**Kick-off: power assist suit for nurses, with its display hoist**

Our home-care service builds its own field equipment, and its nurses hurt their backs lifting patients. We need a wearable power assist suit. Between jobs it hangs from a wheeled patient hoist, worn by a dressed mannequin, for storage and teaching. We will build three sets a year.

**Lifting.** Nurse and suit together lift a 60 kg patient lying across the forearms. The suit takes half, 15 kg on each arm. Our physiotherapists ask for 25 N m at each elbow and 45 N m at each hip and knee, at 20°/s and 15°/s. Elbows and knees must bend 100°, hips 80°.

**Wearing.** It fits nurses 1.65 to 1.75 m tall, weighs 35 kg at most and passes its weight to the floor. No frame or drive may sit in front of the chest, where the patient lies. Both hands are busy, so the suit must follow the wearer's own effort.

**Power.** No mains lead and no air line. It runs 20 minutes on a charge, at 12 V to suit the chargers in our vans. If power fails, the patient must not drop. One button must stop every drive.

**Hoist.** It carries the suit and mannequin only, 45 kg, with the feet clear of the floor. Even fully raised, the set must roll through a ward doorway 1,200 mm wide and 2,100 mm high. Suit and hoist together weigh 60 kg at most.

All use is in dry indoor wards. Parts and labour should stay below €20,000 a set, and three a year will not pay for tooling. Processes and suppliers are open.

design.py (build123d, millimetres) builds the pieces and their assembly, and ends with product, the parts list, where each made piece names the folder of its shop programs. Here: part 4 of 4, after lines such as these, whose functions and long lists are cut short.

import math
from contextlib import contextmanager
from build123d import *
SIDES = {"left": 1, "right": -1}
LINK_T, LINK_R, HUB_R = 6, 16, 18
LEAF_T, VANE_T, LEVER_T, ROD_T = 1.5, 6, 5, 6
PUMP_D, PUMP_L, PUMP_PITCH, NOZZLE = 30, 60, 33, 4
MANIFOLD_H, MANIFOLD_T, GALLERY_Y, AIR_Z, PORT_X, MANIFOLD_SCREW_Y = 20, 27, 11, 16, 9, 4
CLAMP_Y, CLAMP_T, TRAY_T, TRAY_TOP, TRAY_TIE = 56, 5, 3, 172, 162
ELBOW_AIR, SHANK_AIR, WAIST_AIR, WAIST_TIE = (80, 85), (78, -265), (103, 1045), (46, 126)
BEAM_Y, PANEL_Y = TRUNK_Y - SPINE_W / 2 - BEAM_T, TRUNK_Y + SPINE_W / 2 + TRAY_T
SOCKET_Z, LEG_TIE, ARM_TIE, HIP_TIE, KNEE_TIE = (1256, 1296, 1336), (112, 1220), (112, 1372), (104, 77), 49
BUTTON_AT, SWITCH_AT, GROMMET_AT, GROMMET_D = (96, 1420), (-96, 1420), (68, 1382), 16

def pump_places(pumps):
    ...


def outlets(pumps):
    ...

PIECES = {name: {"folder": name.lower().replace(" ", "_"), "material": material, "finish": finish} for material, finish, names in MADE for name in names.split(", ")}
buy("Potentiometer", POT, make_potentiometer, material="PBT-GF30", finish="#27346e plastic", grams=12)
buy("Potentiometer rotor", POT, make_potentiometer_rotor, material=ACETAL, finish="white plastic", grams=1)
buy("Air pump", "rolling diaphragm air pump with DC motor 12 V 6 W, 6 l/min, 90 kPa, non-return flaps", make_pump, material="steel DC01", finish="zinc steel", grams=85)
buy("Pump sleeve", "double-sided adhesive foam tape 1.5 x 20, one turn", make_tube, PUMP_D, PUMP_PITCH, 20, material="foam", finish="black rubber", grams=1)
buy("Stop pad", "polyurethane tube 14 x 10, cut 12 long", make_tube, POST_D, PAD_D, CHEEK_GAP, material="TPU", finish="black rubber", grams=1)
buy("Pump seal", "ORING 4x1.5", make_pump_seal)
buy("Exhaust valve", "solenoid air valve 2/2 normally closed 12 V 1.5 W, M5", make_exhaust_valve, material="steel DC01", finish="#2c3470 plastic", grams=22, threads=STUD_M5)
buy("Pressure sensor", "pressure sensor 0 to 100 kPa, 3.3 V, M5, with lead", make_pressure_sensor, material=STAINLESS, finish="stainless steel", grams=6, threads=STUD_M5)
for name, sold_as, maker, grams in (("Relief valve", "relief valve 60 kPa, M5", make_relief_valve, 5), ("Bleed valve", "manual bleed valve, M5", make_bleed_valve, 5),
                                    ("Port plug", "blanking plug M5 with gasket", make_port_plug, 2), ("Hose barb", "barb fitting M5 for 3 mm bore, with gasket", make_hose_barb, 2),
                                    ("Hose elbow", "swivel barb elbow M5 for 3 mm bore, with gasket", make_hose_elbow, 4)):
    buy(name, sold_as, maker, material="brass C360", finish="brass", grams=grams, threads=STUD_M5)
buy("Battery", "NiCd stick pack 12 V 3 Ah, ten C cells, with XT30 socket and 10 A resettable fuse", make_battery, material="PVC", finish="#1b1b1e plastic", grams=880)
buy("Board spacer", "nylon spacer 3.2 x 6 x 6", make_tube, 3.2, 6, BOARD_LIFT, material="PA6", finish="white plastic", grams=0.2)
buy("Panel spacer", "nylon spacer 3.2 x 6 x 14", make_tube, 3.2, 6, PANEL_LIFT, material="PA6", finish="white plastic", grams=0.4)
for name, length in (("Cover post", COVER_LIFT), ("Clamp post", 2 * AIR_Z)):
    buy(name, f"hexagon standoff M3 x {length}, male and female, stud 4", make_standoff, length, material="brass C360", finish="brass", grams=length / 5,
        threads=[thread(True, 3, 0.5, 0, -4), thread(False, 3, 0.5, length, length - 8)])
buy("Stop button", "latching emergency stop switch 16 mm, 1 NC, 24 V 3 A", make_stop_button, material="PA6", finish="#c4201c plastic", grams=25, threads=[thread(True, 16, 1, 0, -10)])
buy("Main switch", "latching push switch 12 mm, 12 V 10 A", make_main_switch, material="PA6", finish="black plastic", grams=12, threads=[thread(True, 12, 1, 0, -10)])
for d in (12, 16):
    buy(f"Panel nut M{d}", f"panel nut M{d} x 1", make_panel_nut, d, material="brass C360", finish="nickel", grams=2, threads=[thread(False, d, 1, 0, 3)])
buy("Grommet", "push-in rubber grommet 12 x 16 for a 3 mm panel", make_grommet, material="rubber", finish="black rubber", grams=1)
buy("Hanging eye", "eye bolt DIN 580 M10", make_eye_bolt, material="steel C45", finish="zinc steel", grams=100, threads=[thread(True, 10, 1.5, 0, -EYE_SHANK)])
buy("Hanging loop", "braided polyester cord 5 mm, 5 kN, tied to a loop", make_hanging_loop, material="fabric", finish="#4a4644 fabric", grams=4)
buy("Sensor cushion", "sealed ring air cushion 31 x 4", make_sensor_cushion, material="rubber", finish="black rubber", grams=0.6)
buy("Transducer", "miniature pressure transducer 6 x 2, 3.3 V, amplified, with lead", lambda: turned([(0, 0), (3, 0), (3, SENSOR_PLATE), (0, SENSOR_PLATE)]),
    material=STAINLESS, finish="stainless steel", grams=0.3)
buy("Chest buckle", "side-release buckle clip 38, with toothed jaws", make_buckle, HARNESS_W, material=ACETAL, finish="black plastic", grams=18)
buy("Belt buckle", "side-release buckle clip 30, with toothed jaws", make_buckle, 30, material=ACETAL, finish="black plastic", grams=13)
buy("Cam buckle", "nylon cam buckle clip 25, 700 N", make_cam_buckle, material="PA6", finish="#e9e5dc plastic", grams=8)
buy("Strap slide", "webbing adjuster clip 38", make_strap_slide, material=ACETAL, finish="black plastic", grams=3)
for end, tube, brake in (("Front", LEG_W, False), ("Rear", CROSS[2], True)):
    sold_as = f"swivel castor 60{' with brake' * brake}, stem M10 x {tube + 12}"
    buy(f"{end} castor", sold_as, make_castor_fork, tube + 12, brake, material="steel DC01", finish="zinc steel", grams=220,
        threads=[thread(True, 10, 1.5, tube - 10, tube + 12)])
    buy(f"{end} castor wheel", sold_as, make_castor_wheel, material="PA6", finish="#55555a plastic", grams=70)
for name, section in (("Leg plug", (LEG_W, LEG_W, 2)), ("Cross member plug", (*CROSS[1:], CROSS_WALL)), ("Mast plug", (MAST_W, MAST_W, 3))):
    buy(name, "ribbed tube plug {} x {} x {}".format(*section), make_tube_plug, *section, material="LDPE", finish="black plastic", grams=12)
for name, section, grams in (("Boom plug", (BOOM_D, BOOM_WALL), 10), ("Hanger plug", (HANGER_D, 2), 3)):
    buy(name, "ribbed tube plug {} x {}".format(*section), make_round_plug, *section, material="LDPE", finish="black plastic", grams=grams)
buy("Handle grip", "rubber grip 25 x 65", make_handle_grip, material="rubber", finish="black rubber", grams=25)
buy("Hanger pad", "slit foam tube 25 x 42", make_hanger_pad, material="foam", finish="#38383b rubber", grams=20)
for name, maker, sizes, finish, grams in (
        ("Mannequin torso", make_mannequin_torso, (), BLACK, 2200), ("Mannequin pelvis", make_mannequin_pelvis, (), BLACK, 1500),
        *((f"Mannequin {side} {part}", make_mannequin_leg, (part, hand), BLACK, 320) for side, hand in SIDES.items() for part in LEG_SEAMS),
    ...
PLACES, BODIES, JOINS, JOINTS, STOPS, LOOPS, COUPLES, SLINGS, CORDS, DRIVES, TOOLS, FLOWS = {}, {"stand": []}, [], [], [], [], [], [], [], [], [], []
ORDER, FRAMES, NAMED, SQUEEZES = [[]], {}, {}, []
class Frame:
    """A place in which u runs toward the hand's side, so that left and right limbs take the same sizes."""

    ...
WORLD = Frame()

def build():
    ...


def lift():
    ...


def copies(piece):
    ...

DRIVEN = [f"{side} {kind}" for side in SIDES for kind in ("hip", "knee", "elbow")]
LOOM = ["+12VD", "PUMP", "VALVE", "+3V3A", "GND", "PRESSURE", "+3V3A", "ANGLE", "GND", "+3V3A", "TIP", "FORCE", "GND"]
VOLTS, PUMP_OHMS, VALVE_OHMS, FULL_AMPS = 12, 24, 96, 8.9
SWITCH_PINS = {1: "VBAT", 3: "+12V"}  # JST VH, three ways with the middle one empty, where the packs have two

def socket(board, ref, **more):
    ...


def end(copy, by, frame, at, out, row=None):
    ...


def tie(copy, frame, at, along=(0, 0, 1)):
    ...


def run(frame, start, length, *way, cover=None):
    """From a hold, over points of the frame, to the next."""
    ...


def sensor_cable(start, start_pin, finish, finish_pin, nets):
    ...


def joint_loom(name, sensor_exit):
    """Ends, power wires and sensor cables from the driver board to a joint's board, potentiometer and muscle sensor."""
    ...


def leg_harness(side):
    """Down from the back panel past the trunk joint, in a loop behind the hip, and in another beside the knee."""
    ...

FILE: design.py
def arm_harness(side):
    """One free loop behind the shoulder takes both of its swings."""
    half, elbow = Frame(hand=SIDES[side]), FRAMES[f"{side} elbow"]
    ends, wires, cables = joint_loom(f"{side} elbow", -90 * SIDES[side])
    holds = {"panel": tie(NAMED["panel"], half, (ARM_TIE[0], PANEL_Y + 3.5, ARM_TIE[1]), (0.5, 0, 0.866)),
             "bracket": tie(NAMED[f"{side} elbow air"]["tray"], elbow, (LINK_T + LEVER_T + 3.5, ELBOW_AIR[0], ELBOW_AIR[1] + TRAY_TIE)),
             "link": tie(NAMED[f"{side} shoulder link"], elbow, (2 * LINK_T + 2, -10, 186))}
    runs = [run(half, "elbow driver", 55, "panel"),
            run(half, "panel", 350, (170, 210, 1420), (262, 196, 1440), (280, 116, 1436), "bracket", cover="braid"),
            run(elbow, "bracket", 27, "elbow board"),
            run(elbow, "bracket", 150, (18, 66, 228), (24, 30, 232), (18, -2, 216), "link", cover="yellow braid"),
            run(elbow, "link", 140, (6, -30, 208), (-36, -63, 200), "elbow muscle"),
            run(elbow, "link", 172, (17, -10, 125), (25, -16, 72), "elbow pot")]
    return {"name": f"{side.title()} arm loom", "ends": ends, "holds": holds, "runs": runs, "wires": wires, "cables": cables}


def lead(name, first, second, route, wires, pins=(1, 2)):
    return {"name": name.capitalize(), "ends": {"a": first, "b": second}, "runs": [route],
            "wires": [[net, f"a.{k}", f"b.{pin}", size, round(amps, 2)] for k, (pin, (net, size, amps)) in enumerate(zip(pins, wires), 1)]}


def air_leads(name):
    """The leads that pumps, valve and pressure sensor come with, to the joint board."""
    unit, parts, leads = FRAMES[f"{name} air"], NAMED[f"{name} air"], []
    plug = lambda ref: socket(parts["board"], ref, keyed="lead length and colour")
    for k, (pump, x) in enumerate(zip(parts["pumps"], pump_places(len(parts["pumps"]))), 1):
        leads.append(lead(f"{name} pump {k}", end(pump, "lead", unit, (x, MANIFOLD_H + PUMP_L, AIR_Z), (0, 1, 0), (1, 0, 0)), plug(f"J{3 + (x > 0) - (x < 0)}"),
                          run(unit, "a", 70, (x, 91, 26), (x, 98, 42), "b"), [(net, "AWG24 flex yellow", VOLTS / PUMP_OHMS) for net in ("+12VD", "PUMP")]))
    leads.append(lead(f"{name} valve", end(parts["valve"], "lead", unit, (-PORT_X, GALLERY_Y + 8, MANIFOLD_T + 18), (0, 1, 0), (1, 0, 0)), plug("J5"),
                      run(unit, "a", 115, (-11, 85, 50), "b"), [(net, "AWG26 flex blue", VOLTS / VALVE_OHMS) for net in ("+12VD", "VALVE")]))
    leads.append({"name": f"{name.capitalize()} pressure",
                  "ends": {"a": end(parts["sensor"], "lead", unit, (PORT_X, GALLERY_Y, MANIFOLD_T + 20), (0, 0, 1), (1, 0, 0)), "b": plug("J6")},
                  "runs": [run(unit, "a", 150, (10, 36, 70), (12, 90, 56), "b")], "cables": [sensor_cable("a", 1, "b", 1, LOOM[3:6])]})
    return leads


def air_hoses(name):
    """From the manifold's barbs to the inlets of the fan's rows."""
    frame, kind, barbs = FRAMES[name], name.split()[1], NAMED[f"{name} air"]["barbs"]
    ways = {"elbow": [(320, (30, 100, 40), (42, 150, 62), (42, 192, 128), (22, 186, 168))],
            "hip": [(230, (-122, 141, 20), (-132, 148, -26), (-138, 168, -56)), (230, (-72, 141, 20), (-64, 148, -26), (-60, 168, -56))],
            "knee": [(435, (20, 85, -352), (-70, 155, -310), (-126, 180, -185)), (355, (28, 120, -345), (-22, 168, -295), (-48, 178, -180))]}[kind]
    tips = [end(barb, "fitting", FRAMES[f"{name} air"], (x, -10, AIR_Z), (0, -1, 0)) for barb, x in zip(barbs, outlets(len(barbs) + 1))]
    tips.sort(key=lambda tip: abs(tip["at"].X) if kind == "hip" else tip["at"].Y)
    return [{"name": f"{name.capitalize()} hose {k}", "ends": {"a": tip, "b": end(inlet, "fitting", place, (11, 0, 7), (1, 0, 0))}, "runs": [run(frame, "a", *way, "b")],
             "cables": [{"kind": "black silicone hose, 3 mm bore", "d": 5, "from": "a", "to": "b"}]}
            for k, (tip, (inlet, place), way) in enumerate(zip(tips, NAMED[f"{name} inlets"], ways), 1)]


def panel_leads():
    (x, z), (gx, gz) = BUTTON_AT, GROMMET_AT
    through = [(x - 10, 154, gz + 8), (gx, 166, gz), (gx, 190, gz)]
    return [lead("stop button", end("Stop button-1", "solder", WORLD, (x, PANEL_Y - 23, z - 7), (0, 0, -1), (1, 0, 0)), socket("Driver board-1", "J10"),
                 run(WORLD, "a", 150, *through, (52, 220, 1368), "b"), [(net, "AWG24 flex red", 0.04) for net in ("+12VS", "COIL")]),
            lead("main switch", end("Main switch-1", "solder", WORLD, (-x, PANEL_Y - 21, z - 5.5), (0, 0, -1), (1, 0, 0)), socket("Driver board-1", "J9", fitted_in_place=True),
                 run(Frame(hand=-1), "a", 245, *through, (56, 216, 1350), (16, 224, 1285), "b"), [(net, "AWG16 silicone red", FULL_AMPS) for net in SWITCH_PINS.values()], SWITCH_PINS),
            {"name": "Ribbon", "ends": {"a": socket("Driver board-1", "J11", exit=[0, 0, 1]), "b": socket("Controller board-1", "J1", exit=[0, 0, -1])}, "runs": [["a", 26, "b"]],
             "cables": [{"kind": "ribbon 26-way", "from": "a", "to": "b", "amps": 0.1}]}]


def harnesses():
    on_joints = [harness for name in DRIVEN for harness in air_leads(name) + air_hoses(name)]
    looms = [loom(side) for side in SIDES for loom in (leg_harness, arm_harness)]
    return [{**harness, "after": "Hanging eye-2"} for harness in on_joints + looms + panel_leads()]


if __name__ == "__main__":
    build()
    assembly = Compound(children=[
        *copies("Elbow cheek"),  # Elbow cheek
        *copies("Hip cheek"),  # Hip cheek
        *copies("Knee cheek"),  # Knee cheek
        *copies("Hip plate"),  # Hip plate
        *copies("Thigh link"),  # Thigh link
        *copies("Knee link"),  # Knee link
        *copies("Length slider"),  # Length slider
        *copies("Ankle link"),  # Ankle link
        *copies("Shank stay"),  # Shank stay
        *copies("Shoulder link"),  # Shoulder link
        *copies("Upper arm link"),  # Upper arm link
        *copies("Forearm link"),  # Forearm link
        *copies("Elbow vane"),  # Elbow vane
        *copies("Hip vane"),  # Hip vane
        *copies("Lower knee vane"),  # Lower knee vane
        *copies("Upper knee vane"),  # Upper knee vane
        *copies("Vane arm"),  # Vane arm
        *copies("Vane crank"),  # Vane crank
        *copies("Hip crank"),  # Hip crank
        *copies("Elbow rod"),  # Elbow rod
        *copies("Hip rod"),  # Hip rod
        *copies("Knee rod"),  # Knee rod
        *copies("Hip anchor"),  # Hip anchor
        *copies("Elbow bracket"),  # Elbow bracket
        *copies("Back plate"),  # Back plate
        *copies("Trunk housing"),  # Trunk housing
        *copies("Trunk shaft"),  # Trunk shaft
        *copies("Twist stop"),  # Twist stop
        *copies("Arm pump clamp"),  # Arm pump clamp
        *copies("Leg pump clamp"),  # Leg pump clamp
        *copies("Waist tray"),  # Waist tray
        *copies("Shank tray"),  # Shank tray
        *copies("Battery plate"),  # Battery plate
        *copies("Foot plate"),  # Foot plate
        *copies("Shoulder yoke"),  # Shoulder yoke
        *copies("Left fan bracket"),  # Left fan bracket
        *copies("Right fan bracket"),  # Right fan bracket
        *copies("Battery clamp"),  # Battery clamp
        *copies("Shoulder beam"),  # Shoulder beam
        *copies("Back panel"),  # Back panel
        *copies("Calf cradle"),  # Calf cradle
        *copies("Left thigh cradle"),  # Left thigh cradle
        *copies("Right thigh cradle"),  # Right thigh cradle
        *copies("Biceps cradle"),  # Biceps cradle
        *copies("Wide fan plate A"),  # Wide fan plate A
        *copies("Wide fan plate B"),  # Wide fan plate B
        *copies("Narrow fan plate A"),  # Narrow fan plate A
        *copies("Narrow fan plate B"),  # Narrow fan plate B
        *copies("Narrow fan plate C"),  # Narrow fan plate C
        *copies("Forearm cradle"),  # Forearm cradle
        *copies("Strap plate"),  # Strap plate
        *copies("Spine"),  # Spine
        *copies("Spine core"),  # Spine core
        *copies("Tray spacer"),  # Tray spacer
        *copies("Anchor post"),  # Anchor post
        *copies("Arm manifold"),  # Arm manifold
        *copies("Leg manifold"),  # Leg manifold
        *copies("Elbow sector"),  # Elbow sector
        *copies("Hip sector"),  # Hip sector
        *copies("Knee sector"),  # Knee sector
        *copies("Crank sleeve"),  # Crank sleeve
        *copies("Elbow axle"),  # Elbow axle
        *copies("Leg axle"),  # Leg axle
        *copies("Elbow sensing axle"),  # Elbow sensing axle
        *copies("Leg sensing axle"),  # Leg sensing axle
        *copies("Elbow axle spacer"),  # Elbow axle spacer
        *copies("Leg axle spacer"),  # Leg axle spacer
        *copies("Stop post"),  # Stop post
        *copies("Rest post"),  # Rest post
        *copies("Shoulder sleeve"),  # Shoulder sleeve
        *copies("Ankle sleeve"),  # Ankle sleeve
        *copies("Elbow fan pin"),  # Elbow fan pin
        *copies("Hip fan pin"),  # Hip fan pin
        *copies("Knee fan pin"),  # Knee fan pin
        *copies("Boom pin"),  # Boom pin
        *copies("Ram pin"),  # Ram pin
        *copies("Shoulder bush"),  # Shoulder bush
        *copies("Ankle bush"),  # Ankle bush
        *copies("Sensor base"),  # Sensor base
        *copies("Sensor disc"),  # Sensor disc
        *copies("Sensor button"),  # Sensor button
        *copies("Forearm support"),  # Forearm support
        *copies("Board cover"),  # Board cover
        *copies("Toe sole"),  # Toe sole
        *copies("Heel sole"),  # Heel sole
        *copies("Calf strap"),  # Calf strap
        *copies("Left thigh strap"),  # Left thigh strap
        *copies("Right thigh strap"),  # Right thigh strap
        *copies("Forearm strap"),  # Forearm strap
        *copies("Foot strap"),  # Foot strap
        *copies("Chest strap"),  # Chest strap
        *copies("Hip belt"),  # Hip belt
        *copies("Shoulder strap"),  # Shoulder strap
        *copies("Biceps strap"),  # Biceps strap
        *copies("Joint board"),  # Joint board
        *copies("Driver board"),  # Driver board
        *copies("Controller board"),  # Controller board
        *copies("Cross member"),  # Cross member
        *copies("Hoist leg"),  # Hoist leg
        *copies("Mast"),  # Mast
        *copies("Mast fork"),  # Mast fork
        *copies("Ram lug"),  # Ram lug
        *copies("Push handle"),  # Push handle
        *copies("Boom"),  # Boom
        *copies("Head plate"),  # Head plate
        *copies("Head hood"),  # Head hood
        *copies("Hanger arm"),  # Hanger arm
        *copies("Sling loop"),  # Sling loop
        *copies("Hanger stem"),  # Hanger stem
        *copies("Potentiometer"),  # Potentiometer
        *copies("Potentiometer rotor"),  # Potentiometer rotor
        *copies("Air pump"),  # Air pump
        *copies("Pump sleeve"),  # Pump sleeve
        *copies("Stop pad"),  # Stop pad
        *copies("Pump seal"),  # Pump seal
        *copies("Exhaust valve"),  # Exhaust valve
        *copies("Pressure sensor"),  # Pressure sensor
        *copies("Relief valve"),  # Relief valve
        *copies("Bleed valve"),  # Bleed valve
        *copies("Port plug"),  # Port plug
        *copies("Hose barb"),  # Hose barb
        *copies("Hose elbow"),  # Hose elbow
        *copies("Battery"),  # Battery
        *copies("Board spacer"),  # Board spacer
        *copies("Panel spacer"),  # Panel spacer
        *copies("Cover post"),  # Cover post
        *copies("Clamp post"),  # Clamp post
        *copies("Stop button"),  # Stop button
        *copies("Main switch"),  # Main switch
        *copies("Panel nut M12"),  # Panel nut M12
        *copies("Panel nut M16"),  # Panel nut M16
        *copies("Grommet"),  # Grommet
        *copies("Hanging eye"),  # Hanging eye
        *copies("Hanging loop"),  # Hanging loop
        *copies("Sensor cushion"),  # Sensor cushion
        *copies("Transducer"),  # Transducer
        *copies("Chest buckle"),  # Chest buckle
        *copies("Belt buckle"),  # Belt buckle
        *copies("Cam buckle"),  # Cam buckle
        *copies("Strap slide"),  # Strap slide
        *copies("Front castor"),  # Front castor
        *copies("Front castor wheel"),  # Front castor wheel
        *copies("Rear castor"),  # Rear castor
        *copies("Rear castor wheel"),  # Rear castor wheel
        *copies("Leg plug"),  # Leg plug
        *copies("Cross member plug"),  # Cross member plug
        *copies("Mast plug"),  # Mast plug
        *copies("Boom plug"),  # Boom plug
        *copies("Hanger plug"),  # Hanger plug
        *copies("Handle grip"),  # Handle grip
        *copies("Hanger pad"),  # Hanger pad
        *copies("Mannequin torso"),  # Mannequin torso
        *copies("Mannequin pelvis"),  # Mannequin pelvis
        *copies("Mannequin left hip"),  # Mannequin left hip
        *copies("Mannequin left thigh"),  # Mannequin left thigh
        *copies("Mannequin left knee"),  # Mannequin left knee
        *copies("Mannequin left calf"),  # Mannequin left calf
        *copies("Mannequin right hip"),  # Mannequin right hip
        *copies("Mannequin right thigh"),  # Mannequin right thigh
        *copies("Mannequin right knee"),  # Mannequin right knee
        *copies("Mannequin right calf"),  # Mannequin right calf
        *copies("Mannequin left arm"),  # Mannequin left arm
        *copies("Mannequin right arm"),  # Mannequin right arm
        *copies("Mannequin elbow"),  # Mannequin elbow
        *copies("Mannequin forearm"),  # Mannequin forearm
        *copies("Mannequin ankle"),  # Mannequin ankle
        *copies("Mannequin glove"),  # Mannequin glove
        *copies("Mannequin shoe"),  # Mannequin shoe
        *copies("Mannequin cap"),  # Mannequin cap
        *copies("Lock nut M10"),  # Lock nut M10
        *copies("E clip 10"),  # E clip 10
        *copies("Ram cylinder"),  # Ram cylinder
        *copies("Ram piston"),  # Ram piston
        *copies("Bearing 6004 outer"),  # Bearing 6004 outer
        *copies("Bearing 6004 inner"),  # Bearing 6004 inner
        *copies("Dowel 6x16"),  # Dowel 6x16
        *copies("Screw M4x12"),  # Screw M4x12
        *copies("Screw M5x20"),  # Screw M5x20
        *copies("Screw M6x50"),  # Screw M6x50
        *copies("Lock nut M6"),  # Lock nut M6
        *copies("Screw M4x8"),  # Screw M4x8
        *copies("Screw M6x60"),  # Screw M6x60
        *copies("Screw M3x20"),  # Screw M3x20
        *copies("Screw M3x30"),  # Screw M3x30
        *copies("Screw M3x10"),  # Screw M3x10
        *copies("Screw M3x12"),  # Screw M3x12
        *copies("Screw M5x10"),  # Screw M5x10
        *copies("Hip bladder"),  # Hip bladder
        *copies("E clip 8"),  # E clip 8
        *copies("Screw M6x14"),  # Screw M6x14
        *copies("Screw M5x16"),  # Screw M5x16
        *copies("Screw M6x25"),  # Screw M6x25
        *copies("Dowel 5x10"),  # Dowel 5x10
        *copies("Bearing 6000 outer"),  # Bearing 6000 outer
        *copies("Bearing 6000 inner"),  # Bearing 6000 inner
        *copies("Screw M5x40"),  # Screw M5x40
        *copies("Lock nut M5"),  # Lock nut M5
        *copies("Screw M3x8"),  # Screw M3x8
        *copies("Screw M5x14"),  # Screw M5x14
        *copies("Knee bladder"),  # Knee bladder
        *copies("Screw M6x12"),  # Screw M6x12
        *copies("Screw M6x30"),  # Screw M6x30
        *copies("Screw M3x5"),  # Screw M3x5
        *copies("Dowel 8x14"),  # Dowel 8x14
        *copies("Screw M6x20"),  # Screw M6x20
        *copies("Dowel 8x16"),  # Dowel 8x16
        *copies("Screw M8x25"),  # Screw M8x25
        *copies("Bearing 608 outer"),  # Bearing 608 outer
        *copies("Bearing 608 inner"),  # Bearing 608 inner
        *copies("E clip 6"),  # E clip 6
        *copies("Elbow bladder"),  # Elbow bladder
        *copies("Screw M4x10"),  # Screw M4x10
        *copies("Screw M6x16"),  # Screw M6x16
    ])
    product = {
        "name": "Power assist suit for nurses, on its display hoist",
        "yearly": 3,
        "pieces": PIECES, "bodies": BODIES, "joins": JOINS, "joints": JOINTS, "stops": STOPS, "loops": LOOPS, "couples": COUPLES, "slings": SLINGS, "bends": SQUEEZES,
        "drives": DRIVES, "tools": TOOLS,
        # Supply rails
        #   +12V   two NiCd packs 12 V 3 Ah, each through a 10 A fuse and a Schottky diode (J7, J8), then the main switch (J9); 8.9 A for the seconds of a lift
        #   +12VD  from +12V through relay K1, whose coil runs through the stop button (J10) and the heartbeat timer; 8.8 A, fused 2.5 A a joint
        #   +5V    converter R-78E5.0 on the driver board, 0.5 A; by the ribbon (J11) to the controller, which makes its own 3.3 V
        #   +3V3A  regulator on the driver board, 0.1 A, for the converters and all sensors
        # Each of the six driven joints has three power wires and three sensor cables from its own plug on the driver board (J1 to J6)
        #   pumps (two at an elbow, three at a hip or knee; 0.5 A each) and exhaust valve (0.13 A): by the joint board to a BUK9832 and an AO3400A on the low side, PWM from the controller
        #   potentiometer, pressure sensor and the two transducers of the muscle sensor: four inputs of an MCP3208
        # There are no brakes: without power the exhaust valves stay shut and the bladders keep their air. The cords limit each gap of a fan.
        "cables": CORDS,
        "harnesses": harnesses(),
        "order": ORDER[0],
        "show": lift(),
        # Mass: the suit's 30 kg and an estimated 23 kg for the hoist. Power: all pumps and valves at once.
        "spec": {"grams": 53000, "volts": 12, "watts": round(VOLTS * FULL_AMPS), "run_hours": 0.33, "flows": FLOWS},
    }
